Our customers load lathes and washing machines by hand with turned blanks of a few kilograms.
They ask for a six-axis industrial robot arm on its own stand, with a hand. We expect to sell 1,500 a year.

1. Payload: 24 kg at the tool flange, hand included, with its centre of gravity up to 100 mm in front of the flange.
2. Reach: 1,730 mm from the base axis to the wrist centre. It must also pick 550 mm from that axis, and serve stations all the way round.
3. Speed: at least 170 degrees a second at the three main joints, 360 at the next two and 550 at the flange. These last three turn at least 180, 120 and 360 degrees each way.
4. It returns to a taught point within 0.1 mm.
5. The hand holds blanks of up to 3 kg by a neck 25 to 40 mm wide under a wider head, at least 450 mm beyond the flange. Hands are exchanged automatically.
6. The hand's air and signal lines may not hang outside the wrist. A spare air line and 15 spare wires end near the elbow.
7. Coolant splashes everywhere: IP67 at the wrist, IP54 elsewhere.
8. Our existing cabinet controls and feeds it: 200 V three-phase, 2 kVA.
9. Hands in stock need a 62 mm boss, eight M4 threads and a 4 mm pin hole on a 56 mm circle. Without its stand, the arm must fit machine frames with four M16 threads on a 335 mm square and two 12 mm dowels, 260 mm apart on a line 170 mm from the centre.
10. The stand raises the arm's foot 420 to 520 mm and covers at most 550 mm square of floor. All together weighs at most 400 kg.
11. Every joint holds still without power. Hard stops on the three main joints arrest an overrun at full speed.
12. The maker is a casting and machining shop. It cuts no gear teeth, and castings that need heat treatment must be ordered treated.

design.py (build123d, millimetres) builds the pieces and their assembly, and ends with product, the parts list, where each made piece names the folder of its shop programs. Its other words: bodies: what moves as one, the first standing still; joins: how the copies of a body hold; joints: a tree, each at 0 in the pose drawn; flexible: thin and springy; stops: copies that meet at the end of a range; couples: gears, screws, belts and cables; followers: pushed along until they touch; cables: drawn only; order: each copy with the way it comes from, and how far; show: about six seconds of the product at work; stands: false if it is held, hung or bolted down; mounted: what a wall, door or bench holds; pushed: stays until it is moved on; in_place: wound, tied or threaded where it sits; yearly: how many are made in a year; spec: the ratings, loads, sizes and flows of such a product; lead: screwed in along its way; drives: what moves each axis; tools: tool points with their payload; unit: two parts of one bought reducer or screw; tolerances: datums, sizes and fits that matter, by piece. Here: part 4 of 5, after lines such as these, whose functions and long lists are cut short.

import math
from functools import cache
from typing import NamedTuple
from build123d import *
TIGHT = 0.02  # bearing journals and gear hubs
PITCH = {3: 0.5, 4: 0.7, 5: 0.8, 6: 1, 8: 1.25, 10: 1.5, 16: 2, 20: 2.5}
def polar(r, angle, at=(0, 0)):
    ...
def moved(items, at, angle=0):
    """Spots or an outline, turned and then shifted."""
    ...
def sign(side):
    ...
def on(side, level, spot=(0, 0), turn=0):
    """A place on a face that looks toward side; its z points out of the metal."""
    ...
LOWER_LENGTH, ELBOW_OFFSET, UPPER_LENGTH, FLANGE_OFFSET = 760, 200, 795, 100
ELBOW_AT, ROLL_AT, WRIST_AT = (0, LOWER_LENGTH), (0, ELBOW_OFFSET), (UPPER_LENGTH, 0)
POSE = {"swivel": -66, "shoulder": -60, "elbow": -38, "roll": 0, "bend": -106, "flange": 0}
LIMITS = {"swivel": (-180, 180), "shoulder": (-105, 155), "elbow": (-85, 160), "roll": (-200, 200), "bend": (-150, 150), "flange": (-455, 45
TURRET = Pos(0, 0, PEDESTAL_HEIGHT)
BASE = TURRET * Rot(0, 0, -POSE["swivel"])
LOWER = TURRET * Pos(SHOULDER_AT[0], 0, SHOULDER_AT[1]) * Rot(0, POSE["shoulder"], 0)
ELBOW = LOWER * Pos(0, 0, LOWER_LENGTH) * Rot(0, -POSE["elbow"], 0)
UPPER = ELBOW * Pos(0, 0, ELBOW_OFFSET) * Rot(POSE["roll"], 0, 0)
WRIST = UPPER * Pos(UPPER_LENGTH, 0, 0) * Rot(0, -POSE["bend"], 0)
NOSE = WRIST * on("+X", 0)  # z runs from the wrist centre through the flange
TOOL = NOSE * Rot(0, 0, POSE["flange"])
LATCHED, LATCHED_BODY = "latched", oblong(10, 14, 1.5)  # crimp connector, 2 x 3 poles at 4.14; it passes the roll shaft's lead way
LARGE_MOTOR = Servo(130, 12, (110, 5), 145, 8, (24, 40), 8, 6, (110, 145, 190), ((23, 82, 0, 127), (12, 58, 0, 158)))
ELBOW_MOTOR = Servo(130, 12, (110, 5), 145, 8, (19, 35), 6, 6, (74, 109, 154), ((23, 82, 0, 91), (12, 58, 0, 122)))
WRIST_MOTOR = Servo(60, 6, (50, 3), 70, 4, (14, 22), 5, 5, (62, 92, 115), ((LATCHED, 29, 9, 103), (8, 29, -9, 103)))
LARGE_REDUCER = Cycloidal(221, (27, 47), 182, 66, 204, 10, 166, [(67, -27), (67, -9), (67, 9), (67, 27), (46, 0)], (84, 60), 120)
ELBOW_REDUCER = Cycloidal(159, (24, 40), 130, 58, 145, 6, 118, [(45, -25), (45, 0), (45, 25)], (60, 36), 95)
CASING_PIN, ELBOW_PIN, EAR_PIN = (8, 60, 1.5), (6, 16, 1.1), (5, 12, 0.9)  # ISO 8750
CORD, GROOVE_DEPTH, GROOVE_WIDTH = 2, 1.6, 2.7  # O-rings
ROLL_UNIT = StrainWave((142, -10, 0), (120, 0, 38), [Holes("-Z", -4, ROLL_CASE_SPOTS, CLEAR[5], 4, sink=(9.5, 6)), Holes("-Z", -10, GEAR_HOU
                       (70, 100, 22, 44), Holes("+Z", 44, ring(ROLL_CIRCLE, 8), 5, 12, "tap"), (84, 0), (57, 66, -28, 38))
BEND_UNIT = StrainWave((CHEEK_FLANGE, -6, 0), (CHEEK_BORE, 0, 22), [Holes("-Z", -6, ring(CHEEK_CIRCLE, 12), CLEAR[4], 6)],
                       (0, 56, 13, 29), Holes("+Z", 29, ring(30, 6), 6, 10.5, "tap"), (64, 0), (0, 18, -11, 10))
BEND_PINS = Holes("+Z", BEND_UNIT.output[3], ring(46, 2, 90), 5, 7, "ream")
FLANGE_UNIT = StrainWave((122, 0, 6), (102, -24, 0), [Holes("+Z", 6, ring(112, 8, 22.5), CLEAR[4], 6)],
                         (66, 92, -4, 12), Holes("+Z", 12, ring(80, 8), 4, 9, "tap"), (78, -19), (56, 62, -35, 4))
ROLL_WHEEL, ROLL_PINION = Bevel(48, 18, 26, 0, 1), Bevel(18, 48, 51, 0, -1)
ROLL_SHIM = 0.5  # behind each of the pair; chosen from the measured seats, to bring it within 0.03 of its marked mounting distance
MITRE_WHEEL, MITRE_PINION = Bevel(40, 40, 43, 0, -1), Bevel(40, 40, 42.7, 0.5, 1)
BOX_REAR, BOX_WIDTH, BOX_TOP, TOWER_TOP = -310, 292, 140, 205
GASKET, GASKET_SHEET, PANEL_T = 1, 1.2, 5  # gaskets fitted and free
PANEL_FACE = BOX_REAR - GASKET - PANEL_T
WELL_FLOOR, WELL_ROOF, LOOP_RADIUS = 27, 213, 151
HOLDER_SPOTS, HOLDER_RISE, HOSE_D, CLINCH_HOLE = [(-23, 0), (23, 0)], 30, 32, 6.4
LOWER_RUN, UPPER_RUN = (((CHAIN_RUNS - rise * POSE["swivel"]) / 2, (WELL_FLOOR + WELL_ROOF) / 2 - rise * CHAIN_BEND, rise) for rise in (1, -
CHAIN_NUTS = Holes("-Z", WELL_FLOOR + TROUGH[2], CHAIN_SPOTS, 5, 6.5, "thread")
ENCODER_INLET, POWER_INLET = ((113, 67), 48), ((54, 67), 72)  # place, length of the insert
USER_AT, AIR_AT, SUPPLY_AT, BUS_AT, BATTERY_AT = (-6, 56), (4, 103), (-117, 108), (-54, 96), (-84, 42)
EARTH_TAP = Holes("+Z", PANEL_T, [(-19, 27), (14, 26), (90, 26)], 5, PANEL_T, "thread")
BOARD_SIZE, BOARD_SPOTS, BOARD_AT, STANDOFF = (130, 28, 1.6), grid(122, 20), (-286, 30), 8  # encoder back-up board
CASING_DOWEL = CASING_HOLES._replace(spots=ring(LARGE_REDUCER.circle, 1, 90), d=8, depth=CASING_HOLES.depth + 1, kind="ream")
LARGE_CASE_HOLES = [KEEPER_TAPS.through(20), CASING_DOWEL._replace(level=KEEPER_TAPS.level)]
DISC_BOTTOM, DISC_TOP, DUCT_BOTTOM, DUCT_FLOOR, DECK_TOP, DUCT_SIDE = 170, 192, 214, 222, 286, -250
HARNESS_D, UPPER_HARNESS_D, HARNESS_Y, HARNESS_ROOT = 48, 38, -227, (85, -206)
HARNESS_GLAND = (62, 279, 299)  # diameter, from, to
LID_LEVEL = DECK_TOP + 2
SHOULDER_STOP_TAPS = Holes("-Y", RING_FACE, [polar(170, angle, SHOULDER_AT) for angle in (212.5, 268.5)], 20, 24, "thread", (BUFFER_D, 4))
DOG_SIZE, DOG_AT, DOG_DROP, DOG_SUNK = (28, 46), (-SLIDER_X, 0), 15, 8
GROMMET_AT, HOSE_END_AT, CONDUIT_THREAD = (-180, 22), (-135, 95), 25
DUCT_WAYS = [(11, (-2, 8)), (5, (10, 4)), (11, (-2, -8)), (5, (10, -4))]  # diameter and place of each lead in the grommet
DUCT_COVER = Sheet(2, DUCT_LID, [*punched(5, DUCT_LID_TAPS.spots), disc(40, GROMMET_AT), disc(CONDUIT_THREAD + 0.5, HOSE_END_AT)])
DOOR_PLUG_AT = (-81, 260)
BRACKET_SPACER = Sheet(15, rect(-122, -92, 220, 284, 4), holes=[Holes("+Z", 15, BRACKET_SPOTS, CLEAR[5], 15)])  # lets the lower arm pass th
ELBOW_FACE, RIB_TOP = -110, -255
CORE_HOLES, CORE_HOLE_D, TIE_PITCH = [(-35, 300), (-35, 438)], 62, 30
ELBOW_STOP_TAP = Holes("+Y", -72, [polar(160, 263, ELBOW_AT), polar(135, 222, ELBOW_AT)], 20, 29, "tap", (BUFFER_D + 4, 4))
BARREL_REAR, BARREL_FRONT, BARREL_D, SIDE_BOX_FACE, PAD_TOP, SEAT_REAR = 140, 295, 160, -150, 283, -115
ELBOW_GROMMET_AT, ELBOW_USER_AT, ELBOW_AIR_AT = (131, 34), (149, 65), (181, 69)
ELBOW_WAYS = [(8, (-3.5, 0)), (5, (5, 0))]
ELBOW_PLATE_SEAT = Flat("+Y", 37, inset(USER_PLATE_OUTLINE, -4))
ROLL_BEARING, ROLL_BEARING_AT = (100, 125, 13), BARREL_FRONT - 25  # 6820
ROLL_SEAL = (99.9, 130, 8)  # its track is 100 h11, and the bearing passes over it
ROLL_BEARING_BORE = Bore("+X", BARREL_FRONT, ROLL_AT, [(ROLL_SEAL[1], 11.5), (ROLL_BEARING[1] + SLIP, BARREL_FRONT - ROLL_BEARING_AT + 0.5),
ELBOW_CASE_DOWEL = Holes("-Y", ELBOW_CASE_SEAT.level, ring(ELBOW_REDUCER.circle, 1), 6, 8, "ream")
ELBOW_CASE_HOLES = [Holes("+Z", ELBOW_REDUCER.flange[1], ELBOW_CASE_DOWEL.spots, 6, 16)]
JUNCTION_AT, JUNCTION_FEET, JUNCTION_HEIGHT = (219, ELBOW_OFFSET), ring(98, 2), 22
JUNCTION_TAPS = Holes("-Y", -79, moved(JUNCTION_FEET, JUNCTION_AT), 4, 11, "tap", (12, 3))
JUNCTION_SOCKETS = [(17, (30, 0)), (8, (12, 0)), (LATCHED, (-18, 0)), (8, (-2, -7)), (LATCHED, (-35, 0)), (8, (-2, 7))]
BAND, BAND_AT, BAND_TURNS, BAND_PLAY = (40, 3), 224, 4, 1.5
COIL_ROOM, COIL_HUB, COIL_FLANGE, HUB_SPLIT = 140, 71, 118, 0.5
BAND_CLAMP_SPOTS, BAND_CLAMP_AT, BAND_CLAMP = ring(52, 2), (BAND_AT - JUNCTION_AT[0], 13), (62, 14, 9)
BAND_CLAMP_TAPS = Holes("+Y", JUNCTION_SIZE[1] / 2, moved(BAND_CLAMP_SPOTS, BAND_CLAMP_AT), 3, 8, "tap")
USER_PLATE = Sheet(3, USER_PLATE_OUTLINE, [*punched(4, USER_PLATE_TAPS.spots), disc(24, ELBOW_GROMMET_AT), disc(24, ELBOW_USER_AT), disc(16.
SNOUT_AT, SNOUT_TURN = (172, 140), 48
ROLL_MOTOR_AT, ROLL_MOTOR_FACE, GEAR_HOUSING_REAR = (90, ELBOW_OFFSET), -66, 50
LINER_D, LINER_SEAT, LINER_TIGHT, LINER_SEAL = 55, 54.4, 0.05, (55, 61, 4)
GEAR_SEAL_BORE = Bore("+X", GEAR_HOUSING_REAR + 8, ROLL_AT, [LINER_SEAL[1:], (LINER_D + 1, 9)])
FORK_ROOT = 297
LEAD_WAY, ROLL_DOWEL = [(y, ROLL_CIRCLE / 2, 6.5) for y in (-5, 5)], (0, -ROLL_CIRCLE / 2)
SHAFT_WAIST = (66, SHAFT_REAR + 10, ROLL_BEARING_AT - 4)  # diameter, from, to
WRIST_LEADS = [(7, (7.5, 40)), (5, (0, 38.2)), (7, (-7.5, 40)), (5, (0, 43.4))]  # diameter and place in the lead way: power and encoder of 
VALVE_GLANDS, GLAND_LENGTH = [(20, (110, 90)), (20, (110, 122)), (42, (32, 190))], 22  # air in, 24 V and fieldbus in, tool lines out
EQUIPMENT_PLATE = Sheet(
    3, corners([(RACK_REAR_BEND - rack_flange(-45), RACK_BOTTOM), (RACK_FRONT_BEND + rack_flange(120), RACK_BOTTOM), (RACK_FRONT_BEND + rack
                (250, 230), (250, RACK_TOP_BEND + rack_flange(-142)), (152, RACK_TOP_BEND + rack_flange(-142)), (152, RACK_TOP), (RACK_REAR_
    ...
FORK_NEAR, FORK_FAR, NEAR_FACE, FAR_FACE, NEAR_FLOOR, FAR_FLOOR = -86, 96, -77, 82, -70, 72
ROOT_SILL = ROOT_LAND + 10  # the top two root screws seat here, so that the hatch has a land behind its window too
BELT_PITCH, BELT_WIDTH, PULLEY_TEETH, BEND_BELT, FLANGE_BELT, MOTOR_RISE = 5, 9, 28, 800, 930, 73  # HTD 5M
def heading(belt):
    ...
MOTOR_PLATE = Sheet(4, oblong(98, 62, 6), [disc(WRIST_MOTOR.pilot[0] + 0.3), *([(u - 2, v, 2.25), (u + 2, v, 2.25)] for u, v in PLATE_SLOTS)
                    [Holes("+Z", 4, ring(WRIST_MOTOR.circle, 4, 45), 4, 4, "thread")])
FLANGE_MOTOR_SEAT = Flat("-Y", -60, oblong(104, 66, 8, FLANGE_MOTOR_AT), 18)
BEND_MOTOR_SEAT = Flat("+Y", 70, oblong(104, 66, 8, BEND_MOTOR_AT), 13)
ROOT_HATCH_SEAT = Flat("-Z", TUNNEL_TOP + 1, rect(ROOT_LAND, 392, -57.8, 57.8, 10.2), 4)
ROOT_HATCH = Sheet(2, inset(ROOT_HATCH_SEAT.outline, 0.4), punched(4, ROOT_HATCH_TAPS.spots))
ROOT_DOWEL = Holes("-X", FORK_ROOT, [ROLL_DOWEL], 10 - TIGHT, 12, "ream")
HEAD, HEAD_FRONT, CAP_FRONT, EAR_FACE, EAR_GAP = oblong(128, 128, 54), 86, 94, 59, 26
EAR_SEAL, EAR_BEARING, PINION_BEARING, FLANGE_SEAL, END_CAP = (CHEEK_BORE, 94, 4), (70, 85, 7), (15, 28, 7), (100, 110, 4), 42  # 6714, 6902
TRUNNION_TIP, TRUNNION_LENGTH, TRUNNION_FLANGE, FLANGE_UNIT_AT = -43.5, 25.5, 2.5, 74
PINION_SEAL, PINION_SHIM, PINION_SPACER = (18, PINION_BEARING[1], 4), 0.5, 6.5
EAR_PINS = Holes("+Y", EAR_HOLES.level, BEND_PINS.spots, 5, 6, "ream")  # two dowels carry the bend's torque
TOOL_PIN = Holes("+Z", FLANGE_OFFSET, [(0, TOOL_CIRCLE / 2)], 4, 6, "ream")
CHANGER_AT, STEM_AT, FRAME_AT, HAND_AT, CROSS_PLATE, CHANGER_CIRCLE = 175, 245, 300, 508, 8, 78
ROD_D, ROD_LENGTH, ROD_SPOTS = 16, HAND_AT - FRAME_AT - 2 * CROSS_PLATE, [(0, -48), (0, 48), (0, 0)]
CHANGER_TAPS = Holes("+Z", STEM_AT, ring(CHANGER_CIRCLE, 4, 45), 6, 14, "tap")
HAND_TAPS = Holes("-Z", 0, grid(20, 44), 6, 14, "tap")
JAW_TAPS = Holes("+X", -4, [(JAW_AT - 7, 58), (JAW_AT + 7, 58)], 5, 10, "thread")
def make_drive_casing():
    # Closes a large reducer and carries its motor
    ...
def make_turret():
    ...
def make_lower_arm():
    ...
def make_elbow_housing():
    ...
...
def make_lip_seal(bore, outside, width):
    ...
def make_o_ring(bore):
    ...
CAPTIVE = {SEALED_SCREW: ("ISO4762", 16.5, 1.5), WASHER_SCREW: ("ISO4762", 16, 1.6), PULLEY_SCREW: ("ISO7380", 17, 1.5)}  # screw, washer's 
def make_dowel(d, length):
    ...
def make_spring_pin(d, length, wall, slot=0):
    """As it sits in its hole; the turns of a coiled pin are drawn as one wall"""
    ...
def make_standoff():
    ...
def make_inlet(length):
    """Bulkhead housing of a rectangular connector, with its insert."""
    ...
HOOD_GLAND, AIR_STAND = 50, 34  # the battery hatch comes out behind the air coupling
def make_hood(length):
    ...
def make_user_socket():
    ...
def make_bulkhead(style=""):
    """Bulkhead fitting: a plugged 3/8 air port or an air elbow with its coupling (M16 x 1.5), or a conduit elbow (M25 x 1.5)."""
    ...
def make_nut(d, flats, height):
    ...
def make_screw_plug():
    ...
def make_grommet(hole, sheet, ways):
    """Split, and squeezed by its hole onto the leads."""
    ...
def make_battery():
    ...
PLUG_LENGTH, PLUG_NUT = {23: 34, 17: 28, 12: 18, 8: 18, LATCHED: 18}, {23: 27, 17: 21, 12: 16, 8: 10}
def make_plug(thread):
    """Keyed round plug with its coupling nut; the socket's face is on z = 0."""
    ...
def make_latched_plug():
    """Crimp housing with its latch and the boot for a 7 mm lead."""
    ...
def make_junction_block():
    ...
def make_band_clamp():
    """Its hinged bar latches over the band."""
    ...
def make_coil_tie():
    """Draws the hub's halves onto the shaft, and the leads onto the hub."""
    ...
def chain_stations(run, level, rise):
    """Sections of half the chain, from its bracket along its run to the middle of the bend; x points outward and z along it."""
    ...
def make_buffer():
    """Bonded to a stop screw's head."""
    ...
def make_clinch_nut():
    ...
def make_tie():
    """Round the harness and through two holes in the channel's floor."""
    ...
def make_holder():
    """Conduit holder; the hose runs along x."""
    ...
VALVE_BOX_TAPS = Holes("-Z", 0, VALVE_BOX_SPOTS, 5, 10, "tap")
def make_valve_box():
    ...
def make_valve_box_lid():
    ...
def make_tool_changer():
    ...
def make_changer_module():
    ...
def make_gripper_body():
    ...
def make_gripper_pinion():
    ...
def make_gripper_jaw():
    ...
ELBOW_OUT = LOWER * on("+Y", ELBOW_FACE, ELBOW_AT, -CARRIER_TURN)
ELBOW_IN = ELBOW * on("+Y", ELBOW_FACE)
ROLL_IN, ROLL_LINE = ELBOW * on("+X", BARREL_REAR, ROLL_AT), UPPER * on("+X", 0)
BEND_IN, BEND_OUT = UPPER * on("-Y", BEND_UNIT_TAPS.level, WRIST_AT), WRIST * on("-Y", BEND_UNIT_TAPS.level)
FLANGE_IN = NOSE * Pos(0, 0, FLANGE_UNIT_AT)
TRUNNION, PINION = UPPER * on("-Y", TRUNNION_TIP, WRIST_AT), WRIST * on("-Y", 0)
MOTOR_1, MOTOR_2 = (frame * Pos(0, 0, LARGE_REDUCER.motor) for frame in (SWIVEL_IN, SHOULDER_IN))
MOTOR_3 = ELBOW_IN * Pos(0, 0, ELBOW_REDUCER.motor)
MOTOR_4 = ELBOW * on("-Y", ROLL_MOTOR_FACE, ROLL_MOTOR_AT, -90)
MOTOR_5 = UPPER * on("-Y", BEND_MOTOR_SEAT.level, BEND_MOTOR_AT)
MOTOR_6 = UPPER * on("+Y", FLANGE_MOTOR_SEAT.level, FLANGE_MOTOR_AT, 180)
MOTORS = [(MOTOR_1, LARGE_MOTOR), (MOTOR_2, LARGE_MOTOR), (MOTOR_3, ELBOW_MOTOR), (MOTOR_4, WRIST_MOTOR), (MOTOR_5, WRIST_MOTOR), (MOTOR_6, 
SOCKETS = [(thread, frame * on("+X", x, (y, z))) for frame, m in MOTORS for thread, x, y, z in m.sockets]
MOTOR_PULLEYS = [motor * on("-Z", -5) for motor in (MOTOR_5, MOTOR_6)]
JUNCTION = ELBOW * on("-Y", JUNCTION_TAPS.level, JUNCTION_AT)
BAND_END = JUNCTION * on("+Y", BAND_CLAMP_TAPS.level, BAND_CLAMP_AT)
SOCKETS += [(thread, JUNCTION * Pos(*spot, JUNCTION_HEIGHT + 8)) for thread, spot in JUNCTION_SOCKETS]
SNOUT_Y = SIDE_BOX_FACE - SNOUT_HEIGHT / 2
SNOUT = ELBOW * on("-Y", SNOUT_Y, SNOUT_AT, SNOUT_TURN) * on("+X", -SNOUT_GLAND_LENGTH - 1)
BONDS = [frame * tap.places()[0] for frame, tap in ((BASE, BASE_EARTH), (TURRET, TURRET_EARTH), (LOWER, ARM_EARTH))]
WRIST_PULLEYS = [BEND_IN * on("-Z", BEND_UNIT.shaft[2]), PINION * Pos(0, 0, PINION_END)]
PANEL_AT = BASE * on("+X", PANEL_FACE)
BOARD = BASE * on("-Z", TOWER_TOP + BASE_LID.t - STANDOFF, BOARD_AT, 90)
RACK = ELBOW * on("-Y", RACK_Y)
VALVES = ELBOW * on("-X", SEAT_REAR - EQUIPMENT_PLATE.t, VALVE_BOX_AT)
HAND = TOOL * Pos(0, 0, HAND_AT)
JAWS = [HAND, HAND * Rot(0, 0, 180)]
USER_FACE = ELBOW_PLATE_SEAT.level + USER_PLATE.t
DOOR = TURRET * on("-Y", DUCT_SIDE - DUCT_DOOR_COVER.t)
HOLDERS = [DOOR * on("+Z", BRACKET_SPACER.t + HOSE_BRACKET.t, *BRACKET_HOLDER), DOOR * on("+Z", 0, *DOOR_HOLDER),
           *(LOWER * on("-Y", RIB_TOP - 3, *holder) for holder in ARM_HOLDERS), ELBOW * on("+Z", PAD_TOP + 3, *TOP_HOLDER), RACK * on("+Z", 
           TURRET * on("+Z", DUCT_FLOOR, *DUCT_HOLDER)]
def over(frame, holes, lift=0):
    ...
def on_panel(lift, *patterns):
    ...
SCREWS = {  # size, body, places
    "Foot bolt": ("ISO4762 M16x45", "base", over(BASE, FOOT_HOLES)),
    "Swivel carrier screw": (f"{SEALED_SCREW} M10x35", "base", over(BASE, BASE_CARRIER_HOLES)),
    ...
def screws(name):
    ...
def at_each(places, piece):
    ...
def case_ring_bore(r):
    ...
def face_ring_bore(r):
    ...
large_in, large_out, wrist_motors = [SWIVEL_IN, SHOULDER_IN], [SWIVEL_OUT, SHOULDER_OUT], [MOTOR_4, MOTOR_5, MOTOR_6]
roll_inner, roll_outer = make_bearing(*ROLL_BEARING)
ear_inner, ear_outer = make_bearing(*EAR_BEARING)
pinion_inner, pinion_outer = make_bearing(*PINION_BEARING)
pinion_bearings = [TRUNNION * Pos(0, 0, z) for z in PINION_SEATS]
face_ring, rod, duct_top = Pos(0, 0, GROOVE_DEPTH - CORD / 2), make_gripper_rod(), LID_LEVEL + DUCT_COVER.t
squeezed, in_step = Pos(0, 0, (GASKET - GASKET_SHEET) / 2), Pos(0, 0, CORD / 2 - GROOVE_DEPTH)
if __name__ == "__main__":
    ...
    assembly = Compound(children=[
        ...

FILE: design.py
        PANEL_AT * make_connector_panel(),  # Connector panel-1
        PANEL_AT * Pos(0, 0, -3) * make_fieldbus_cover(),  # Fieldbus cover-1
        PANEL_AT * Pos(0, 0, -3) * make_battery_hatch(),  # Battery hatch-1
        PANEL_AT * Pos(*BATTERY_AT) * make_battery(),  # Battery pack-1
        BASE * on("-X", PANEL_FACE, ENCODER_INLET[0]) * make_inlet(ENCODER_INLET[1]),  # Encoder inlet-1
        BASE * on("-X", PANEL_FACE, ENCODER_INLET[0], 180) * make_hood(ENCODER_INLET[1]),  # Encoder hood-1
        BASE * on("-X", PANEL_FACE, POWER_INLET[0]) * make_inlet(POWER_INLET[1]),  # Power inlet-1
        BASE * on("-X", PANEL_FACE, POWER_INLET[0], 180) * make_hood(POWER_INLET[1]),  # Power hood-1
        *at_each([BASE * on("-X", PANEL_FACE, USER_AT, 90), ELBOW * on("+Y", USER_FACE, ELBOW_USER_AT, 90)], make_user_socket()),  # User socket
        *at_each([BASE * on("-X", PANEL_FACE, AIR_AT), ELBOW * on("+Y", USER_FACE, ELBOW_AIR_AT)], make_bulkhead()),  # Air port
        BASE * on("-X", PANEL_FACE, SUPPLY_AT, 180) * make_bulkhead("air"),  # Air coupling-1
        TURRET * on("+Z", duct_top, HOSE_END_AT, 268) * make_bulkhead("conduit"),  # Conduit elbow-1
        TURRET * on("-Z", LID_LEVEL, HOSE_END_AT) * make_nut(CONDUIT_THREAD, 30, 4),  # Conduit nut-1
        *at_each([PANEL_AT * Pos(*AIR_AT, PANEL_T), PANEL_AT * Pos(*SUPPLY_AT, PANEL_T), ELBOW * on("-Y", ELBOW_PLATE_SEAT.level, ELBOW_AIR_AT)], make_nut(16, 19, 4)),  # Lock nut
        *at_each(on_panel(0, EARTH_TAP) + BONDS, make_ring(5.3, 11, 1)),  # Earth lug
        BASE * Pos(0, 0, TOWER_TOP) * make_base_lid(),  # Base lid-1
        *at_each([BOARD * Pos(*spot, -STANDOFF) for spot in BOARD_SPOTS], make_standoff()),  # Standoff
        BOARD * make_battery_board(),  # Battery board-1

        TURRET * make_turret(),  # Turret-1
        TURRET * Pos(0, 0, DISC_BOTTOM - DOG_DROP) * make_swivel_dog(),  # Swivel dog-1
        *at_each(large_in, make_cycloidal_case(LARGE_REDUCER, LARGE_CASE_HOLES)),  # Large reducer case
        *at_each(large_out, make_cycloidal_carrier(LARGE_REDUCER)),  # Large reducer carrier
        *at_each(large_in, make_input_gear(LARGE_REDUCER, LARGE_MOTOR)),  # Large input gear
        *at_each([f * Pos(0, 0, LARGE_REDUCER.flange[1] + 8) for f in large_in], make_o_ring(case_ring_bore(LARGE_REDUCER))),  # Large case O ring
        *at_each([f * face_ring for f in large_out], make_o_ring(face_ring_bore(LARGE_REDUCER))),  # Large face O ring
        *at_each(large_in, make_drive_casing()),  # Drive casing
        *at_each([over(f, CASING_DOWEL, -52)[0] for f in large_in], make_spring_pin(*CASING_PIN)),  # Casing dowel
        *at_each([f * in_step for f in (MOTOR_1, MOTOR_2, MOTOR_3, ROLL_IN * Pos(0, 0, ROLL_UNIT.flange[1]))], make_o_ring(LARGE_MOTOR.pilot[0])),  # Housing O ring
        *at_each([MOTOR_1, MOTOR_2], make_stator(LARGE_MOTOR)),  # Large stator
        *at_each([MOTOR_1, MOTOR_2], make_rotor(LARGE_MOTOR)),  # Large rotor
        *at_each([MOTOR_1, MOTOR_2], make_brake(LARGE_MOTOR)),  # Large brake
        *at_each([MOTOR_1, MOTOR_2], make_encoder(LARGE_MOTOR)),  # Large encoder
        *at_each(over(TURRET, SHOULDER_STOP_TAPS) + over(LOWER, ELBOW_STOP_TAP), make_buffer()),  # Buffer
        TURRET * Pos(0, 0, LID_LEVEL) * make_duct_top_cover(),  # Duct top cover-1
        TURRET * on("+Z", LID_LEVEL, GROMMET_AT) * make_grommet(40, DUCT_COVER.t, DUCT_WAYS),  # Duct grommet-1
        TURRET * Pos(*HARNESS_ROOT, HARNESS_GLAND[1]) * make_ring(HARNESS_D, HARNESS_GLAND[0] + 0.6, HARNESS_GLAND[2] - HARNESS_GLAND[1]),  # Harness gland-1
        TURRET * on("-Y", DUCT_SIDE) * make_duct_side_cover(),  # Duct side cover-1
        DOOR * Pos(*DOOR_PLUG_AT) * make_screw_plug(),  # Duct plug-1
        TURRET * on("+Y", DUCT_SIDE, DOOR_PLUG_AT) * make_nut(10, 16, 8.4),  # Duct plug nut-1
        DOOR * make_bracket_spacer(),  # Bracket spacer-1
        DOOR * Pos(0, 0, BRACKET_SPACER.t) * make_hose_bracket(),  # Hose bracket-1
        *at_each(HOLDERS, make_holder()),  # Hose holder
        *at_each([holder * on("-Z", -3, spot) for holder in HOLDERS[2:6] for spot in HOLDER_SPOTS], make_clinch_nut()),  # Clinch nut

        LOWER * make_lower_arm(),  # Lower arm-1
        LOWER * on("-Y", RIB_TOP) * make_harness_cover(),  # Harness cover-1
        *at_each([LOWER * on("+Z", z + s * TIE_PITCH / 2, (x, HARNESS_Y), 180) for x, z in CORE_HOLES for s in (1, -1)], make_tie()),  # Harness tie

        ELBOW * make_elbow_housing(),  # Elbow housing-1
        ELBOW_IN * make_cycloidal_case(ELBOW_REDUCER, ELBOW_CASE_HOLES),  # Elbow reducer case-1
        over(ELBOW, ELBOW_CASE_DOWEL, -ELBOW_CASE_DOWEL.depth)[0] * make_spring_pin(*ELBOW_PIN),  # Elbow dowel-1
        ELBOW_OUT * make_cycloidal_carrier(ELBOW_REDUCER),  # Elbow reducer carrier-1
        ELBOW_IN * make_input_gear(ELBOW_REDUCER, ELBOW_MOTOR),  # Elbow input gear-1
        ELBOW_IN * Pos(0, 0, ELBOW_REDUCER.flange[1] + 8) * make_o_ring(case_ring_bore(ELBOW_REDUCER)),  # Elbow case O ring-1
        ELBOW_OUT * face_ring * make_o_ring(face_ring_bore(ELBOW_REDUCER)),  # Elbow face O ring-1
        MOTOR_3 * make_stator(ELBOW_MOTOR),  # Elbow stator-1
        MOTOR_3 * make_rotor(ELBOW_MOTOR),  # Elbow rotor-1
        MOTOR_3 * make_brake(ELBOW_MOTOR),  # Elbow brake-1
        MOTOR_3 * make_encoder(ELBOW_MOTOR),  # Elbow encoder-1
        ELBOW * make_elbow_cover(),  # Elbow cover-1
        SNOUT * make_snout_gland(),  # Snout gland-1
        JUNCTION * make_junction_block(),  # Junction block-1
        ELBOW * on("-Y", USER_FACE) * make_user_plate(),  # User plate-1
        ELBOW * on("-Y", USER_FACE, ELBOW_GROMMET_AT) * make_grommet(24, USER_PLATE.t, ELBOW_WAYS),  # Elbow grommet-1
        RACK * make_equipment_plate(),  # Equipment plate-1
        VALVES * make_valve_box(),  # Valve box-1
        VALVES * make_valve_box_lid(),  # Valve box lid-1

        ROLL_IN * make_wave_case(ROLL_UNIT),  # Roll reducer case-1
        ROLL_LINE * Pos(0, 0, BARREL_REAR) * make_wave_output(ROLL_UNIT),  # Roll flexspline-1
        ROLL_IN * make_wave_generator(ROLL_UNIT),  # Roll wave generator-1
        ELBOW * on("+X", ROLL_MOTOR_AT[0], ROLL_AT) * make_bevel_wheel(ROLL_WHEEL, ROLL_UNIT, BARREL_REAR + ROLL_UNIT.shaft[2] - ROLL_SHIM - ROLL_MOTOR_AT[0]),  # Roll bevel wheel-1
        MOTOR_4 * Pos(0, 0, ROLL_MOTOR_FACE) * make_roll_pinion(),  # Roll bevel pinion-1
        ROLL_IN * Pos(0, 0, ROLL_UNIT.shaft[2] - ROLL_SHIM) * make_ring(58, 65.8, ROLL_SHIM),  # Roll wheel shim-1
        MOTOR_4 * Pos(0, 0, ROLL_MOTOR_FACE + ROLL_PINION_FLOOR) * make_ring(7, 13.8, ROLL_SHIM),  # Roll pinion shim-1
        ELBOW * make_gear_housing(),  # Gear housing-1
        MOTOR_4 * in_step * make_o_ring(WRIST_MOTOR.pilot[0]),  # Roll motor O ring-1
        *at_each(wrist_motors, make_stator(WRIST_MOTOR)),  # Wrist stator
        *at_each(wrist_motors, make_rotor(WRIST_MOTOR)),  # Wrist rotor
        *at_each(wrist_motors, make_brake(WRIST_MOTOR)),  # Wrist brake
        *at_each(wrist_motors, make_encoder(WRIST_MOTOR)),  # Wrist encoder
        *at_each([place for thread, place in SOCKETS if thread == 23], make_plug(23)),  # Large plug
        *at_each([place for thread, place in SOCKETS if thread == 12], make_plug(12)),  # Small plug
        *at_each([place for thread, place in SOCKETS if thread == 17], make_plug(17)),  # Middle plug
        *at_each([place for thread, place in SOCKETS if thread == 8], make_plug(8)),  # Slim plug
        *at_each([place for kind, place in SOCKETS if kind == LATCHED], make_latched_plug()),  # Latched plug
        ROLL_LINE * make_roll_shaft(),  # Roll shaft-1
        ROLL_LINE * make_roll_liner(),  # Roll liner-1
        *at_each([ROLL_LINE, ROLL_LINE * Rot(0, 0, 180)], make_coil_hub()),  # Coil hub
        ROLL_LINE * Pos(0, 0, SHAFT_WAIST[2] - 12) * make_coil_tie(),  # Coil tie-1
        ELBOW * on("+X", BAND_AT, ROLL_AT) * make_coil_liner(),  # Coil liner-1
        BAND_END * make_band_clamp(),  # Band clamp-1
        ROLL_LINE * Pos(0, 0, ROLL_BEARING_AT) * roll_inner,  # Roll bearing inner-1
        ROLL_LINE * Pos(0, 0, ROLL_BEARING_AT) * roll_outer,  # Roll bearing outer-1
        ROLL_LINE * Pos(0, 0, BARREL_FRONT - ROLL_BEARING_BORE.steps[0][1]) * make_lip_seal(*ROLL_SEAL),  # Roll seal-1
        *at_each([ELBOW * on("-X", GEAR_SEAL_BORE.level, ROLL_AT), NOSE * on("-Z", 31)], make_lip_seal(*LINER_SEAL)),  # Liner seal

        UPPER * make_upper_arm(),  # Upper arm-1
        UPPER * Pos(0, 0, ROOT_HATCH_SEAT.level - ROOT_HATCH.t) * make_root_hatch(),  # Root hatch-1
        *at_each([motor * Pos(0, 0, -MOTOR_PLATE.t) for motor in (MOTOR_5, MOTOR_6)], make_motor_plate()),  # Motor plate
        MOTOR_PULLEYS[0] * make_motor_pulley(),  # Motor pulley-1
        MOTOR_PULLEYS[1] * make_small_pulley(),  # Small pulley-1
        *at_each(WRIST_PULLEYS, make_wrist_pulley()),  # Wrist pulley
        *at_each(WRIST_PULLEYS, make_pulley_key()),  # Pulley key
        UPPER * on("-Y", BEND_MOTOR_SEAT.level + 11.25 + BELT_WIDTH, WRIST_AT, heading(BEND_BELT)) * make_belt(BEND_BELT),  # Bend belt-1
        UPPER * on("-Y", FLANGE_MOTOR_SEAT.level - 11.25, WRIST_AT, heading(FLANGE_BELT)) * make_belt(FLANGE_BELT),  # Flange belt-1
        *at_each([UPPER * on("-Y", NEAR_FACE) * squeezed, UPPER * on("-Y", FAR_FACE + GASKET) * squeezed], make_cover_gasket()),  # Cover gasket
        UPPER * make_near_cover(),  # Near cover-1
        UPPER * make_far_cover(),  # Far cover-1
        BEND_IN * make_wave_case(BEND_UNIT, track=True),  # Bend reducer case-1
        BEND_OUT * make_wave_output(BEND_UNIT, BEND_PINS),  # Bend flexspline-1
        *at_each(over(WRIST, EAR_PINS, -EAR_PINS.depth), make_spring_pin(*EAR_PIN)),  # Ear dowel
        BEND_IN * make_wave_generator(BEND_UNIT),  # Bend wave generator-1
        TRUNNION * make_trunnion(),  # Trunnion-1
        TRUNNION * ear_inner,  # Ear bearing inner-1
        TRUNNION * ear_outer,  # Ear bearing outer-1
        *at_each(pinion_bearings, pinion_inner),  # Pinion bearing inner
        *at_each(pinion_bearings, pinion_outer),  # Pinion bearing outer
        PINION * make_mitre_pinion(),  # Mitre pinion-1
        TRUNNION * make_lip_seal(*PINION_SEAL),  # Pinion seal-1
        pinion_bearings[0] * Pos(0, 0, -PINION_SHIM) * make_ring(PINION_BEARING[0] + 0.1, PINION_SEAL[0], PINION_SHIM),  # Pinion shim-1
        pinion_bearings[1] * Pos(0, 0, -PINION_SPACER) * make_pinion_spacer(),  # Pinion spacer-1

        WRIST * make_wrist_body(),  # Wrist body-1
        *at_each([WRIST * on(side, sign(side) * (EAR_FACE - EAR_SEAL[2])) for side in ("-Y", "+Y")], make_lip_seal(*EAR_SEAL)),  # Ear seal
        WRIST * on("-Y", -27.5) * make_ring(0, END_CAP + TIGHT, 4),  # End cap seal-1
        FLANGE_IN * make_wave_case(FLANGE_UNIT),  # Flange reducer case-1
        TOOL * Pos(0, 0, FLANGE_UNIT_AT) * make_wave_output(FLANGE_UNIT),  # Flange flexspline-1
        FLANGE_IN * make_wave_generator(FLANGE_UNIT),  # Flange wave generator-1
        NOSE * make_bevel_wheel(MITRE_WHEEL, FLANGE_UNIT, FLANGE_UNIT_AT + FLANGE_UNIT.shaft[2]),  # Mitre wheel-1
        WRIST * make_wrist_cap(),  # Wrist cap-1
        NOSE * Pos(0, 0, CAP_FRONT - FLANGE_SEAL[2]) * make_lip_seal(*FLANGE_SEAL),  # Flange seal-1
        TOOL * make_tool_flange(),  # Tool flange-1
        TOOL * make_wrist_liner(),  # Wrist liner-1
        ROLL_LINE * Pos(*ROLL_DOWEL, FORK_ROOT + ROOT_DOWEL.depth - 20) * make_dowel(10, 20),  # Roll dowel-1

        TOOL * Pos(*TOOL_PIN.spots[0], FLANGE_OFFSET - 6) * make_dowel(4, 10),  # Tool dowel-1
        TOOL * make_tool_adapter(),  # Tool adapter-1
        TOOL * make_tool_changer(),  # Tool changer-1
        TOOL * make_changer_module(),  # Changer module-1
        TOOL * make_gripper_stem(),  # Gripper stem-1
        *at_each([TOOL * Pos(0, 0, z) for z in (FRAME_AT, HAND_AT - CROSS_PLATE)], make_cross_plate()),  # Cross plate
        *at_each([TOOL * Pos(*spot, FRAME_AT + CROSS_PLATE) for spot in ROD_SPOTS[:2]], rod),  # Gripper rod
        TOOL * Pos(0, 0, FRAME_AT + CROSS_PLATE) * rod,  # Gripper spine-1
        HAND * make_gripper_body(),  # Gripper body-1
        HAND * make_gripper_pinion(),  # Gripper pinion-1
        JAWS[0] * make_gripper_jaw(),  # Gripper jaw-1
        JAWS[1] * make_gripper_jaw(),  # Gripper counter jaw-1
        *at_each([jaw * on("+X", JAW_TAPS.level) for jaw in JAWS], make_finger()),  # Finger

        *screws("Foot bolt"),  # Foot bolt
        *screws("Swivel carrier screw"),  # Swivel carrier screw
        *screws("Panel screw"),  # Panel screw
        *screws("Inlet screw"),  # Inlet screw
        *screws("Base socket screw"),  # Base socket screw
        *screws("Hatch screw"),  # Hatch screw
        *screws("Blanking screw"),  # Blanking screw
        *screws("Earth screw"),  # Earth screw
        *screws("Battery screw"),  # Battery screw
        *screws("Board screw"),  # Board screw
        *screws("Floor trough screw"),  # Floor trough screw
        *screws("Floor chain screw"),  # Floor chain screw
        *screws("Roof trough screw"),  # Roof trough screw
        *screws("Roof chain screw"),  # Roof chain screw
        *screws("Lid screw"),  # Lid screw
        *screws("Drain plug"),  # Drain plug
        *screws("Guide screw"),  # Guide screw
        *screws("Base earth screw"),  # Base earth screw
        *screws("Turret earth screw"),  # Turret earth screw
        *screws("Arm earth screw"),  # Arm earth screw
        *screws("Keeper screw"),  # Keeper screw
        *screws("Swivel case screw"),  # Swivel case screw
        *screws("Shoulder case screw"),  # Shoulder case screw
        *screws("Large motor screw"),  # Large motor screw
        *screws("Casing grease plug"),  # Casing grease plug
        *screws("Swivel gear screw"),  # Swivel gear screw
        *screws("Shoulder gear screw"),  # Shoulder gear screw
        *screws("Duct screw"),  # Duct screw
        *screws("Bracket screw"),  # Bracket screw
        *screws("Bracket holder screw"),  # Bracket holder screw
        *screws("Turret holder screw"),  # Turret holder screw
        *screws("Duct holder screw"),  # Duct holder screw
        *screws("Shoulder stop screw"),  # Shoulder stop screw
        *screws("Dog screw"),  # Dog screw
        *screws("Shoulder carrier screw"),  # Shoulder carrier screw
        *screws("Elbow carrier screw"),  # Elbow carrier screw
        *screws("Arm grease plug"),  # Arm grease plug
        *screws("Harness cover screw"),  # Harness cover screw
        *screws("Tab screw"),  # Tab screw
        *screws("Elbow stop screw"),  # Elbow stop screw
        *screws("Arm holder screw"),  # Arm holder screw
        *screws("Elbow case screw"),  # Elbow case screw
        *screws("Elbow motor screw"),  # Elbow motor screw
        *screws("Elbow gear screw"),  # Elbow gear screw
        *screws("Elbow grease plug"),  # Elbow grease plug
        *screws("Roll case screw"),  # Roll case screw
        *screws("Gear housing screw"),  # Gear housing screw
        *screws("Roll grease plug"),  # Roll grease plug
        *screws("Roll motor screw"),  # Roll motor screw
        *screws("Roll pinion screw"),  # Roll pinion screw
        *screws("Elbow cover screw"),  # Elbow cover screw
        *screws("User plate screw"),  # User plate screw
        *screws("Elbow socket screw"),  # Elbow socket screw
        *screws("Equipment screw"),  # Equipment screw
        *screws("Valve box screw"),  # Valve box screw
        *screws("Elbow holder screw"),  # Elbow holder screw
        *screws("Roll shaft screw"),  # Roll shaft screw
        *screws("Root screw"),  # Root screw
        *screws("Top root screw"),  # Top root screw
        *screws("Root hatch screw"),  # Root hatch screw
        *screws("Access plug"),  # Access plug
        *screws("Junction screw"),  # Junction screw
        *screws("Band clamp screw"),  # Band clamp screw
        *screws("Bend case screw"),  # Bend case screw
        *screws("Trunnion screw"),  # Trunnion screw
        *screws("Wrist motor screw"),  # Wrist motor screw
        *screws("Motor plate screw"),  # Motor plate screw
        *screws("Near cover screw"),  # Near cover screw
        *screws("Far cover screw"),  # Far cover screw
        *screws("Bend set screw"),  # Bend set screw
        *screws("Flange set screw"),  # Flange set screw
        *screws("Bend pulley screw"),  # Bend pulley screw
        *screws("Pinion pulley screw"),  # Pinion pulley screw
        *screws("Ear screw"),  # Ear screw
        *screws("Flange case screw"),  # Flange case screw
        *screws("Cap screw"),  # Cap screw
        *screws("Wrist grease plug"),  # Wrist grease plug
        *screws("Liner set screw"),  # Liner set screw
        *screws("Flange screw"),  # Flange screw
        *screws("Adapter screw"),  # Adapter screw
        *screws("Changer screw"),  # Changer screw
        *screws("Stem flange screw"),  # Stem flange screw
        *screws("Stem screw"),  # Stem screw
        *screws("Rod screw"),  # Rod screw
        *screws("Gripper screw"),  # Gripper screw
        *screws("Front finger screw"),  # Front finger screw
        *screws("Rear finger screw"),  # Rear finger screw
    ])


# ================================================================ product

def named(name, *numbers):
    """Copies of a piece: those numbered, all of a kind of screw, or the first."""
    return [f"{name}-{k}" for k in numbers or range(1, len(SCREWS[name][2]) + 1 if name in SCREWS else 2)]


def first(*names):
    return [f"{name}-1" for name in names]


def point(frame, at=(0, 0, 0)):
    return [round(v, 3) for v in (frame * Pos(*at)).position]


def way(frame, along=(0, 0, 1)):
    return [round(v, 6) for v in (frame * Pos(*along)).position - frame.position]


def put(copies, frame, *moves):
    """A step of the order; the moves lead from the place outward."""
    copies = [copies] if isinstance(copies, str) else copies
    if len(moves) > 1:
        return {"put": copies, "path": [way(frame, move) for move in moves]}
    return {"put": copies, "from": way(frame, Vector(*moves[0]).normalized()), "travel": Vector(*moves[0]).length}


def tighten(name, *numbers, deep=10):
    """Steps that drive screws in along their own axes."""
    size, _, places = SCREWS[name]
    rows = {}
    for copy in named(name, *numbers):
        rows.setdefault(tuple(way(places[int(copy.rpartition("-")[2]) - 1])), []).append(copy)
    return [{"put": copies, "from": list(axis), "travel": float(size.rpartition("x")[2]) + deep} for axis, copies in rows.items()]


def group(name, start, *steps):
    return {"group": name, "steps": [{"put": [start] if isinstance(start, str) else start}, *steps]}


def servo(size, k):
    return [f"{size} {part}-{k}" for part in ("stator", "brake", "encoder", "rotor")]


def cycloidal(size, k):
    return [f"{size} {part}-{k}" for part in ("reducer case", "reducer carrier", "input gear")]


def strain_wave(axis):
    return first(f"{axis} reducer case", f"{axis} flexspline", f"{axis} wave generator")


def bearing(name, k=1):
    return [f"{name} bearing inner-{k}", f"{name} bearing outer-{k}"]


def large_drive(name, k, frame):
    return group(f"{name.lower()} drive", cycloidal("Large", k), put(f"Large case O ring-{k}", frame, (0, 0, 80)), put(f"Large face O ring-{k}", frame, (0, 0, -20)),
                 put(f"Drive casing-{k}", frame, (0, 0, 90)), put(f"Casing dowel-{k}", frame, (0, 0, 100)), *tighten("Keeper screw", 2 * k - 1, 2 * k),
                 put(f"Housing O ring-{k}", frame, (0, 0, 20)), put(servo("Large", k), frame, (0, 0, 60)),
                 *tighten("Large motor screw", *range(4 * k - 3, 4 * k + 1)), *tighten(f"{name} gear screw"), *tighten("Casing grease plug", 2 * k - 1, 2 * k))


def belt_motor(name, k, frame, pulley):
    return group(f"{name.lower()} motor", servo("Wrist", k + 1), put(f"Motor plate-{k}", frame, (0, 0, -40)), *tighten("Wrist motor screw", *range(4 * k - 3, 4 * k + 1)),
                 put(pulley, frame, (0, 0, -40)), *tighten(f"{name} set screw"))


PLUG_NAMES = {23: "Large plug", 17: "Middle plug", 12: "Small plug", 8: "Slim plug", LATCHED: "Latched plug"}
ALL_PLUGS = [f"{PLUG_NAMES[kind]}-{sum(other == kind for other, _ in SOCKETS[:k + 1])}" for k, (kind, _) in enumerate(SOCKETS)]
PLUGS, LEAD_PLUGS = ALL_PLUGS[:2 * len(MOTORS)], ALL_PLUGS[2 * len(MOTORS):]


def plug_in(motor):
    return [put(PLUGS[k], SOCKETS[k][1], (0, 0, 10)) for k in (2 * motor - 2, 2 * motor - 1)]


def hinge(name, fixed, moves, frame):
    joint = {"name": name, "type": "hinge", "on": fixed, "moves": moves, "at": point(frame), "axis": way(frame)}
    return joint | ({"range": [end - POSE[name] for end in LIMITS[name]]} if name in LIMITS else {})


def thread(male, d, pitch, start, end):
    return {"male": male, "d": d, "pitch": pitch, "from": start, "to": end}


def bought(name, finish, grams, threads=(), material="steel"):
    return {"bought": name, "finish": finish, "material": material, "grams": grams} | ({"threads": list(threads)} if threads else {})


def placed(holes, zone):
    """Reamed holes that are held to their true position."""
    return {"features": [{"at": point(place), "d": holes.d, "size": "H7", "position": zone} for place in holes.places(-2)]}


def screw_piece(name):
    kind, size = name.rsplit(" M", 1)
    if kind not in CAPTIVE:
        return {"bought": name}
    d, length = (int(n) for n in size.split("x"))
    return bought(name, "blackened steel", round(0.0062 * d * d * (length + 2.5 * d) + 1), [thread(True, d, PITCH[d], [0, 0, 0], [0, 0, CAPTIVE[kind][2] - length])])


def servo_pieces(size, name, m, grams):
    sockets = [(z, thread(True, d, 1, [x, y, z], [x - 7, y, z])) for d, x, y, z in m.sockets if d != LATCHED]
    return {f"{size} stator": bought(name, BLACK, grams[0]), f"{size} rotor": bought(name, "steel", grams[1], shaft_tap(m).threads()),
            f"{size} brake": bought(name, BLACK, grams[2], [t for z, t in sockets if z < m.lengths[1]]),
            f"{size} encoder": bought(name, "black plastic", grams[3], [t for z, t in sockets if z > m.lengths[1]], "aluminium")}


def cycloidal_pieces(size, name, r, grams):
    return {f"{size} reducer case": bought(name, "blackened steel", grams[0]), f"{size} reducer carrier": bought(name, "steel", grams[1], r.taps().threads()),
            f"{size} input gear": bought(name, "steel", grams[2]),
            f"{size} case O ring": {"bought": f"ORING {case_ring_bore(r)}x{CORD}"}, f"{size} face O ring": {"bought": f"ORING {face_ring_bore(r)}x{CORD}"}}


def wave_pieces(axis, name, u, grams):
    return {f"{axis} reducer case": bought(name, "blackened steel", grams[0]), f"{axis} flexspline": bought(name, "steel", grams[1], u.taps.threads()),
            f"{axis} wave generator": bought(name, "steel", grams[2], () if u.shaft[0] else end_tap(u.shaft[2], -1).threads())}


def bearing_pieces(name, kind, grams):
    return {f"{name} bearing {part}": bought(kind, "steel", round(grams * share)) for part, share in (("inner", 0.4), ("outer", 0.6))}


def seal(name, grams):
    return bought(name, "black rubber", grams, material="rubber NBR")


BLUE, WHITE, BLACK, YELLOW = "#0b47ad paint", "#ebe6da paint", "black paint", "#d9a514 paint"

MADE = [
    ("mild steel S235", WHITE, ["Pedestal foot", "Pedestal shell", "Pedestal back", "Pedestal top"]),
    ("cast iron", BLUE, ["Base", "Drive casing"]),
    ("ductile iron", BLUE, ["Turret", "Lower arm"]),
    ("aluminium A356", BLUE, ["Elbow housing", "Elbow cover", "Gear housing", "Upper arm", "Near cover", "Far cover", "Wrist body"]),  # the foundry delivers the three links in temper T6
    ("steel DC01", BLUE, ["Base lid", "Duct top cover", "Duct side cover", "Harness cover", "User plate", "Root hatch"]),
    ("steel DC01", "zinc steel", ["Connector panel", "Battery hatch"]),
    ("steel DC01", BLACK, ["Fieldbus cover"]),
    ("mild steel S235", BLUE, ["Hose bracket", "Bracket spacer"]),
    ("structural steel S355", BLUE, ["Stop guide"]),
    ("alloy steel 42CrMo4", BLUE, ["Swivel dog"]),
    ("aluminium 1050-H14", "aluminium", ["Stop pad"]),
    ("mild steel S235", "zinc steel", ["Motor plate"]),
    ("stainless steel 304", "stainless steel", ["Equipment plate"]),
    ("rubber NBR", "black rubber", ["Panel gasket", "Cover gasket", "Snout gland"]),
    ("alloy steel 42CrMo4", "blackened steel", ["Roll shaft", "Trunnion", "Pinion spacer", "Stop slider"]),
    ("alloy steel 42CrMo4", "zinc steel", ["Tool flange"]),
    ("steel C45", "blackened steel", ["Roll liner", "Wrist liner"]),
    ("aluminium 6061-T6", BLUE, ["Wrist cap"]),
    ("aluminium 6061-T6", "aluminium", ["Motor pulley", "Small pulley", "Wrist pulley", "Cross plate"]),
    ("aluminium 6061-T6", "#b4b6b8 paint", ["Gripper rod"]),
    ("aluminium 6061-T6", YELLOW, ["Tool adapter", "Gripper stem", "Finger"]),
    ("FR4", "green plastic", ["Battery board"]),
    ("acetal (POM)", "white plastic", ["Coil hub"]),
]
BULKHEAD_THREAD = [thread(True, 16, 1.5, [0, 0, 0], [0, 0, -14])]
ENCODER_CONNECTOR = "rectangular connector pair with levers, high-density insert, 40 poles 50 V 4 A"
POWER_CONNECTOR = "rectangular connector pair with levers, mixed insert, 250 V, 6 poles 45 A, 3 poles 20 A, 16 poles 10 A and earth"
VALVE_TERMINAL = "valve terminal 24 V 12 W with fieldbus node and eight inputs, in its enclosure with glands"
CHANGER = "tool changer 125, locked by air, with lock sensors and air and signal module"
GRIPPER = "parallel gripper cylinder with rack and pinion, pneumatic, bore 32, 6 bar, with two jaw sensors"
ENERGY_CHAIN = "circular energy chain, inside 42 x 29, bend radius 75, 770 long, with steel end brackets and tie combs"
FRAMES = {"base": BASE, "turret": TURRET, "lower arm": LOWER, "elbow": ELBOW, "upper arm": UPPER, "wrist": WRIST, "tool": TOOL}


def run(body, *spots):
    """Points of a cable in a link's own frame: (x, y, z), or with its direction (x, y, z, dx, dy, dz)."""
    return [[body, point(FRAMES[body], s[:3]), *([way(FRAMES[body], Vector(*s[3:]).normalized())] if s[3:] else [])] for s in spots]


def to_plug(body, k, along=-1):
    size, place = SOCKETS[k]
    return [[body, point(place, (0, 0, PLUG_LENGTH[size])), way(place, (0, 0, along))]]


def held(body, k, along=1, offset=(0, 0)):
    return [[body, point(HOLDERS[k], (x * along, offset[0], HOLDER_RISE + offset[1])), way(HOLDERS[k], (along, 0, 0))] for x in (-15, 15)]


def cable(d, finish, *runs):
    return {"d": d, "finish": finish, "through": [spot for part in runs for spot in part]}


def coil(r, z, *angles):
    return [(*polar(r, angle), z) for angle in angles]


RUBBER, SLEEVE, HOSE, EARTH, AIR = "black rubber", "#8b8578 plastic", "#201a55 plastic", "#3f9a3a plastic", "#1479d6 plastic"
PANEL_BACK, HOOD_X, SLEEVE_END = PANEL_FACE + 18, PANEL_FACE - HOOD_GLAND, (SNOUT_AT[0], SNOUT_Y, SNOUT_AT[1])
BAND_LEVEL, BAND_OUT = ELBOW_OFFSET + BAND_CLAMP_TAPS.level + BAND_CLAMP[2] / 2, JUNCTION_TAPS.level - JUNCTION_HEIGHT
BAND_FOLD = BAND_AT + BAND[0] / 2 + 4
GLAND_END = SEAT_REAR - EQUIPMENT_PLATE.t + GLAND_LENGTH


def in_sleeve(x, y):
    """A lane through the sleeve that gathers the cabinet's cables beside the pedestal."""
    return [(-292 + x, 94 + y, z, 0, 0, -1) for z in (-275, -380)]


def through_well(d, finish, inlet, lane, *runs):
    """A line from the panel through the chain, and on; its lane is counted outward and upward from the middle of the upper run."""
    (out, up), low, high = lane, LOWER_RUN[1] + 5, UPPER_RUN[1] - 5
    lower = [(*p.from_local_coords((out, -up)), *p.z_dir) for p in chain_stations(*LOWER_RUN)[:-1]]
    upper = [(*p.from_local_coords((out, up)), *-p.z_dir) for p in chain_stations(*UPPER_RUN)[:-1]]
    return cable(d, finish, run("base", (*inlet, 1, 0, 0), (-172 - 0.7 * out, 52 + 0.7 * out, low + 4 - up), *coil(LOOP_RADIUS + out, low - up, 128, 111), *lower),
                 run("turret", *upper[::-1], *coil(LOOP_RADIUS + out, high + up, 111, 128, 150)), *runs)


def trunk(d, inlet, lane, out, up):
    """On through the holder in the turret's duct to the sleeve."""
    x, y = HARNESS_ROOT[0] - up, HARNESS_ROOT[1] - out
    return through_well(d, RUBBER, inlet, lane, run("turret", (-LOOP_RADIUS - out, 0.7 * up - 8, 218 + 0.7 * up)), held("turret", 6, offset=(-out, up)),
                        run("turret", (-105 - 0.6 * out, -175 - 0.8 * out, 248 + up), (-30, y, 243 + up), (40, y, 243 + up, 1, 0, 0), (x, y, LID_LEVEL, 0, 0, 1)))


def turret_lead(inlet, lane, plug, *spots):
    """Up through the duct's grommet to motor 1 or 2."""
    d, offset = DUCT_WAYS[plug]
    (x, y), = moved([offset], GROMMET_AT)
    return through_well(d, RUBBER, (PANEL_BACK, *inlet[0]), lane, run("turret", (x + 22, y - 22, 222), (x, y, LID_LEVEL, 0, 0, 1), *spots), to_plug("turret", plug))


def hose_feed(d, finish, inlet, lane, x):
    """Up into the conduit elbow, where the hose begins."""
    return through_well(d, finish, inlet, lane, run("turret", (x, 30, 200, 0, -1, 0), (x, 4, 226, 0, 0, 1), *((x, y, 252, 0, 1, 0) for y in (30, 70)),
                                                    (x, HOSE_END_AT[1], LID_LEVEL - 12, 0, 0, 1)))


def roll_band():
    """From its fold on the hub outward, and through the liner's window to the clamp."""
    inner, outer, steps = (COIL_HUB + BAND[1]) / 2, 66, 8 * BAND_TURNS
    spiral = [(inner + (outer - inner) * k / steps, 127 + 45 * k) for k in range(steps + 1)]
    turning, fixed = ([(BAND_AT, *polar(r, angle, at), 0, *polar(1, angle + 90)) for r, angle in part]
                      for part, at in ((spiral[:steps // 2], (0, 0)), (spiral[steps // 2:], ROLL_AT)))
    return cable(BAND[1], RUBBER, run("upper arm", (BAND_FOLD, 0, inner + 1, -1, 0, 0), *turning),
                 run("elbow", *fixed, *((BAND_AT, y, BAND_LEVEL, 0, -1, 0) for y in (BAND_OUT + 16, BAND_OUT))))


def to_board(x, y=0):
    return [["base", point(BOARD, (x, y, BOARD_SIZE[2])), way(BOARD, (0, 0, -1))]]


def user_line(d, x, *spots):
    return cable(d, RUBBER, run("elbow", SLEEVE_END, (x - 6, -135, 170), (x, -85, 160), (x, -48, 137, 0, 1, -0.8), (x - 6, -20, 104), *spots))


def elbow_lead(k, x, inside, outside):
    """From the junction block through the user plate's grommet to motor 3."""
    d, offset = ELBOW_WAYS[k]
    (u, v), = moved([offset], ELBOW_GROMMET_AT)
    return cable(d, RUBBER, to_plug("elbow", 12 + k, 1), run("elbow", (x, -158, 178), (x, -132, 154), (x - 8, -85, 152), (x - 11, -48, 137, -0.1, 1, -0.8), (x - 32, -24, 100), *inside,
                                                             (u, USER_FACE - 6, v, 0, 1, 0), (u, USER_FACE + 3, v, 0, 1, 0), *outside), to_plug("elbow", 4 + k))


def wrist_lead(k, lane, bow, *spots):
    """Both round ends of a lead of motor 5 or 6: from the junction block in a bow to its lane of the band, and from the band's fold through the lead way."""
    (d, (y, z)), ((u, v),), x = WRIST_LEADS[k], moved([JUNCTION_SOCKETS[2 + k][1]], JUNCTION_AT), BAND_AT + lane
    loop = [(u, SIDE_BOX_FACE, v, 0, -1, 0), ((u + x) / 2, SIDE_BOX_FACE - bow, v + bow, x - u, 0, 2 * bow), (x, SIDE_BOX_FACE, v + 2 * bow, 0, 1, 0)]
    return [cable(d, RUBBER, to_plug("elbow", 14 + k, 1), run("elbow", *loop, (x, BAND_OUT, BAND_LEVEL, 0, 1, 0))),
            cable(d, RUBBER, run("upper arm", (BAND_FOLD, y, z, 1, 0, 0), (ROOT_SILL, y, z, 1, 0, 0), *spots), to_plug("upper arm", 8 + k))]


def bond(body, k, *spots):
    return cable(4, EARTH, run(body, *spots), [[body, point(BONDS[k], (5, 0, 2.5))]])


def tool_line(d, finish, lane, *spots):
    """From the end of the hose under the upper arm through the wrist's passage into the adapter."""
    y, z = lane
    return cable(d, finish, run("upper arm", (700 - 0.5 * z, y, 0.85 * z - 6, 1, 0, 0.6)), run("wrist", (-28 - 0.7 * z, y, 0.7 * z - 28), (22, y, z, 1, 0, 0)),
                 run("tool", (y, z, FLANGE_OFFSET + 10, 0, 0, 1), *spots))


def hose_end():
    return held("elbow", 5, -1)[1:]


product = {
    "name": "Six-axis hollow-wrist handling robot, 24 kg, 1,730 mm",
    "yearly": 1500,
    "pieces": {
        **{name: {"folder": name.lower().replace(" ", "_"), "material": material, "finish": finish} for material, finish, names in MADE for name in names},
        "Gripper spine": {"folder": "gripper_rod", "material": "aluminium 6061-T6", "finish": YELLOW},
        "Coil liner": {"folder": "coil_liner", "material": "PET", "finish": "white plastic", "flexible": True},
        **{name: screw_piece(size) for name, (size, _, _) in SCREWS.items()},
        **servo_pieces("Large", "AC servo motor 200 V 2.7 kW, 12.7 N m at 2000 rpm, 4500 rpm at most, with shaft seal, 24 V brake and absolute encoder", LARGE_MOTOR, (6000, 2600, 2000, 400)),
        **servo_pieces("Elbow", "AC servo motor 200 V 1.4 kW, 5.4 N m at 2500 rpm, 5000 rpm at most, with shaft seal, 24 V brake and absolute encoder", ELBOW_MOTOR, (3700, 1500, 1900, 400)),
        **servo_pieces("Wrist", "AC servo motor 200 V 400 W, 1.27 N m at 3000 rpm, 6000 rpm at most, with shaft seal, 24 V brake and absolute encoder", WRIST_MOTOR, (750, 350, 500, 100)),
        **cycloidal_pieces("Large", "two-stage cycloidal reducer 221, 121:1, 1320 N m, with main bearings and input gear", LARGE_REDUCER, (5000, 8500, 400)),
        **cycloidal_pieces("Elbow", "two-stage cycloidal reducer 159, 126:1, 500 N m, with main bearings and input gear", ELBOW_REDUCER, (2200, 3800, 300)),
        # The wrist's reducers are built to order for the 50 mm passage; their ratings follow stock sizes 32 and 25 by the flexspline's diameter
        **wave_pieces("Roll", "sealed hollow strain wave reducer 142, bore 57, 30:1, 54 N m, with crossed roller bearing", ROLL_UNIT, (1900, 700, 500)),
        **wave_pieces("Bend", "sealed flat strain wave reducer 102, 80:1, 63 N m, with crossed roller bearing and hard ground seal track", BEND_UNIT, (700, 350, 150)),
        **wave_pieces("Flange", "hollow strain wave reducer 122, bore 56, 30:1, 39 N m, with crossed roller bearing", FLANGE_UNIT, (800, 400, 250)),
        **bearing_pieces("Roll", "thin ball bearing 6820-2RS C3, 100 x 125 x 13", 310),
        **bearing_pieces("Ear", "thin ball bearing 6714-2RS C3, 70 x 85 x 7", 75),
        **bearing_pieces("Pinion", "ball bearing 6902-2RS C3, 15 x 28 x 7", 16),
        "Pinion shim": bought("shim ring 15 x 18, chosen from 0.2 to 0.8 for the backlash", "steel", 0.3),
        "Roll wheel shim": bought("shim ring 58 x 66, chosen from 0.1 to 0.9 in steps of 0.05", "steel", 3),
        "Roll pinion shim": bought("shim ring 7 x 14, chosen from 0.1 to 0.9 in steps of 0.05", "steel", 0.4),
        "Roll bevel wheel": bought("hardened and ground spiral bevel gear, module 2, 48 teeth", "steel", 300),
        "Roll bevel pinion": bought("hardened and ground spiral bevel pinion, module 2, 18 teeth", "steel", 90),
        "Mitre wheel": bought("hardened and ground spiral mitre gear, module 2, 40 teeth", "steel", 200),
        "Mitre pinion": bought("hardened and ground spiral mitre gear on its shaft, module 2, 40 teeth", "steel", 300, end_tap(PINION_END, 1).threads()),
        "Bend belt": bought(f"timing belt HTD {BEND_BELT}-5M-9", RUBBER, 28, material="rubber CR"),
        "Flange belt": bought(f"timing belt HTD {FLANGE_BELT}-5M-9", RUBBER, 33, material="rubber CR"),
        "Roll seal": seal("lip seal 100 x 130 x 8", 60), "Liner seal": seal("lip seal 55 x 61 x 4", 4), "Ear seal": seal("lip seal 86 x 94 x 4", 8),
        "Flange seal": seal("lip seal 100 x 110 x 4", 12), "End cap seal": seal("end cap seal 42 x 4", 9),
        "Pinion seal": seal("lip seal 18 x 28 x 4", 3), "Well seal": seal("axial lip seal 362 x 370", 50),
        "Duct grommet": seal("split grommet 40 for four cables", 8), "Elbow grommet": seal("split grommet 24 for two cables", 4),
        "Harness gland": seal("split clamping cable gland 62 for a bundle of 48", 60),
        "Duct plug": bought("hexagon screw plug M10 with collar", "zinc steel", 22, [thread(True, 10, PITCH[10], [0, 0, 0], [0, 0, -14])]),
        "Duct plug nut": {"bought": "ISO4032 M10"},
        **{name: bought(kind, "brass", 14, [thread(True, 10, PITCH[10], [0, 0, 0], [0, 0, -10])], "brass")
           for name, kind in (("Grease union", "tube union M10 for tube 8"), ("Grease outlet", "bulkhead tube union M10 for tube 8, with cap"))},
        "Housing O ring": {"bought": f"ORING {LARGE_MOTOR.pilot[0]}x{CORD}"}, "Roll motor O ring": {"bought": f"ORING {WRIST_MOTOR.pilot[0]}x{CORD}"},
        "Buffer": bought("polyurethane buffer sleeve 30 x 46 x 20, 95 Shore A", RUBBER, 23, material="TPU"),
        "Clinch nut": {"bought": "CLINCH M5"},
        "Harness tie": bought("cable tie 4.8 x 300", "black plastic", 1.5, material="PA6"),
        "Foot dowel": {"bought": "ISO2338 12x30"}, "Roll dowel": {"bought": "ISO2338 10x20"}, "Tool dowel": {"bought": "ISO2338 4x10"},
        "Casing dowel": bought("coiled spring pin ISO 8750 8x60", "steel", 14), "Elbow dowel": bought("coiled spring pin ISO 8750 6x16", "steel", 2),
        "Ear dowel": bought("coiled spring pin ISO 8750 5x12", "steel", 1),
        "Diamond pin": bought("hardened and ground diamond dowel pin, head 11.96 x 15, shank 12 m6 x 15", "steel", 22),
        "Carrier dowel": bought("slotted spring pin ISO 13337 13x10", "steel", 4),
        "Pulley key": bought("parallel key DIN 6885 A 4 x 4 x 8", "steel", 1),
        "Standoff": {"bought": f"STANDOFF M3x{STANDOFF}"},
        "Encoder inlet": bought(ENCODER_CONNECTOR, "aluminium", 110, material="aluminium"), "Encoder hood": bought(ENCODER_CONNECTOR, "aluminium", 160, material="aluminium"),
        "Power inlet": bought(POWER_CONNECTOR, "aluminium", 160, material="aluminium"), "Power hood": bought(POWER_CONNECTOR, "aluminium", 220, material="aluminium"),
        "User socket": bought("round user socket, 17 poles, with cap", "black plastic", 50, material="aluminium"),
        "Air port": bought("bulkhead air port 3/8 with plug", "brass", 55, BULKHEAD_THREAD, "brass"),
        "Air coupling": bought("bulkhead air elbow with quick coupling", "brass", 160, BULKHEAD_THREAD, "brass"),
        "Conduit elbow": bought("conduit elbow fitting 32", "#14307a plastic", 60, [thread(True, CONDUIT_THREAD, 1.5, [0, 0, 0], [0, 0, -14])], "PA6"),
        "Conduit nut": bought("bulkhead lock nut M25 x 1.5", "brass", 10, [thread(False, CONDUIT_THREAD, 1.5, [0, 0, 0], [0, 0, 4])], "brass"),
        "Lock nut": bought("bulkhead lock nut M16 x 1.5", "brass", 4, [thread(False, 16, 1.5, [0, 0, 0], [0, 0, 4])], "brass"),
        "Earth lug": bought("ring terminal M5 for the earth leads", "brass", 0.6, material="copper"),
        "Battery pack": bought("lithium battery pack 3.6 V, two primary cells in a holder, each on its own lead", "black plastic", 50, material="ABS"),
        **{name: bought(f"keyed round plug M{d}, {rating}", "zinc steel", round(d ** 3 / 140), [thread(False, d, 1, [0, 0, 0], [0, 0, -6])], "brass")
           for name, d, rating in (("Large plug", 23, "630 V 45 A"), ("Middle plug", 17, "630 V 20 A"), ("Small plug", 12, "8 signal poles 30 V 2 A"), ("Slim plug", 8, "6 signal poles 30 V 1.5 A"))},
        "Latched plug": bought("sealed keyed crimp plug with latch, 2 x 3 poles at 4.14, 600 V 9 A", "white plastic", 4, material="PA6 V0"),
        "Junction block": bought("socket block in an earthed frame: M17 630 V 20 A, two latched 600 V 9 A, three M8 for signals", "aluminium", 120,
                                 [thread(True, d, 1, [*spot, JUNCTION_HEIGHT + 8], [*spot, JUNCTION_HEIGHT + 1]) for d, spot in JUNCTION_SOCKETS if d != LATCHED] + BAND_CLAMP_TAPS.threads(), "aluminium"),
        "Band clamp": bought("latching flat cable clamp 40 with rubber pad", "black plastic", 5, material="PA6"),
        "Coil tie": bought("cable tie 4.8 x 300", "black plastic", 1.5, material="PA6"),
        "Lower chain run": bought(ENERGY_CHAIN, "black plastic", 330, CHAIN_NUTS.threads(), "PA6-GF30"), "Upper chain run": bought(ENERGY_CHAIN, "black plastic", 220, material="PA6-GF30"),
        "Chain trough": bought("guide trough for a circular energy chain, 51 wide, radius 151, with slide film", "zinc steel", 540),
        "Hose holder": bought("conduit holder 32", "black plastic", 45, material="PA6"),
        "Valve box": bought(VALVE_TERMINAL, "#b9bab2 plastic", 1700, VALVE_BOX_TAPS.threads(), "aluminium"),
        "Valve box lid": bought(VALVE_TERMINAL, "#c9cbc4 plastic", 250, material="PC"),
        "Tool changer": bought(CHANGER, BLACK, 1700, CHANGER_TAPS.threads(), "aluminium"), "Changer module": bought(CHANGER, YELLOW, 450, material="aluminium"),
        "Gripper body": bought(GRIPPER, "aluminium", 520, HAND_TAPS.threads(), "aluminium"),
        **{name: bought(GRIPPER, "steel", 80, JAW_TAPS.threads()) for name in ("Gripper jaw", "Gripper counter jaw")}, "Gripper pinion": bought(GRIPPER, "steel", 3),
    },
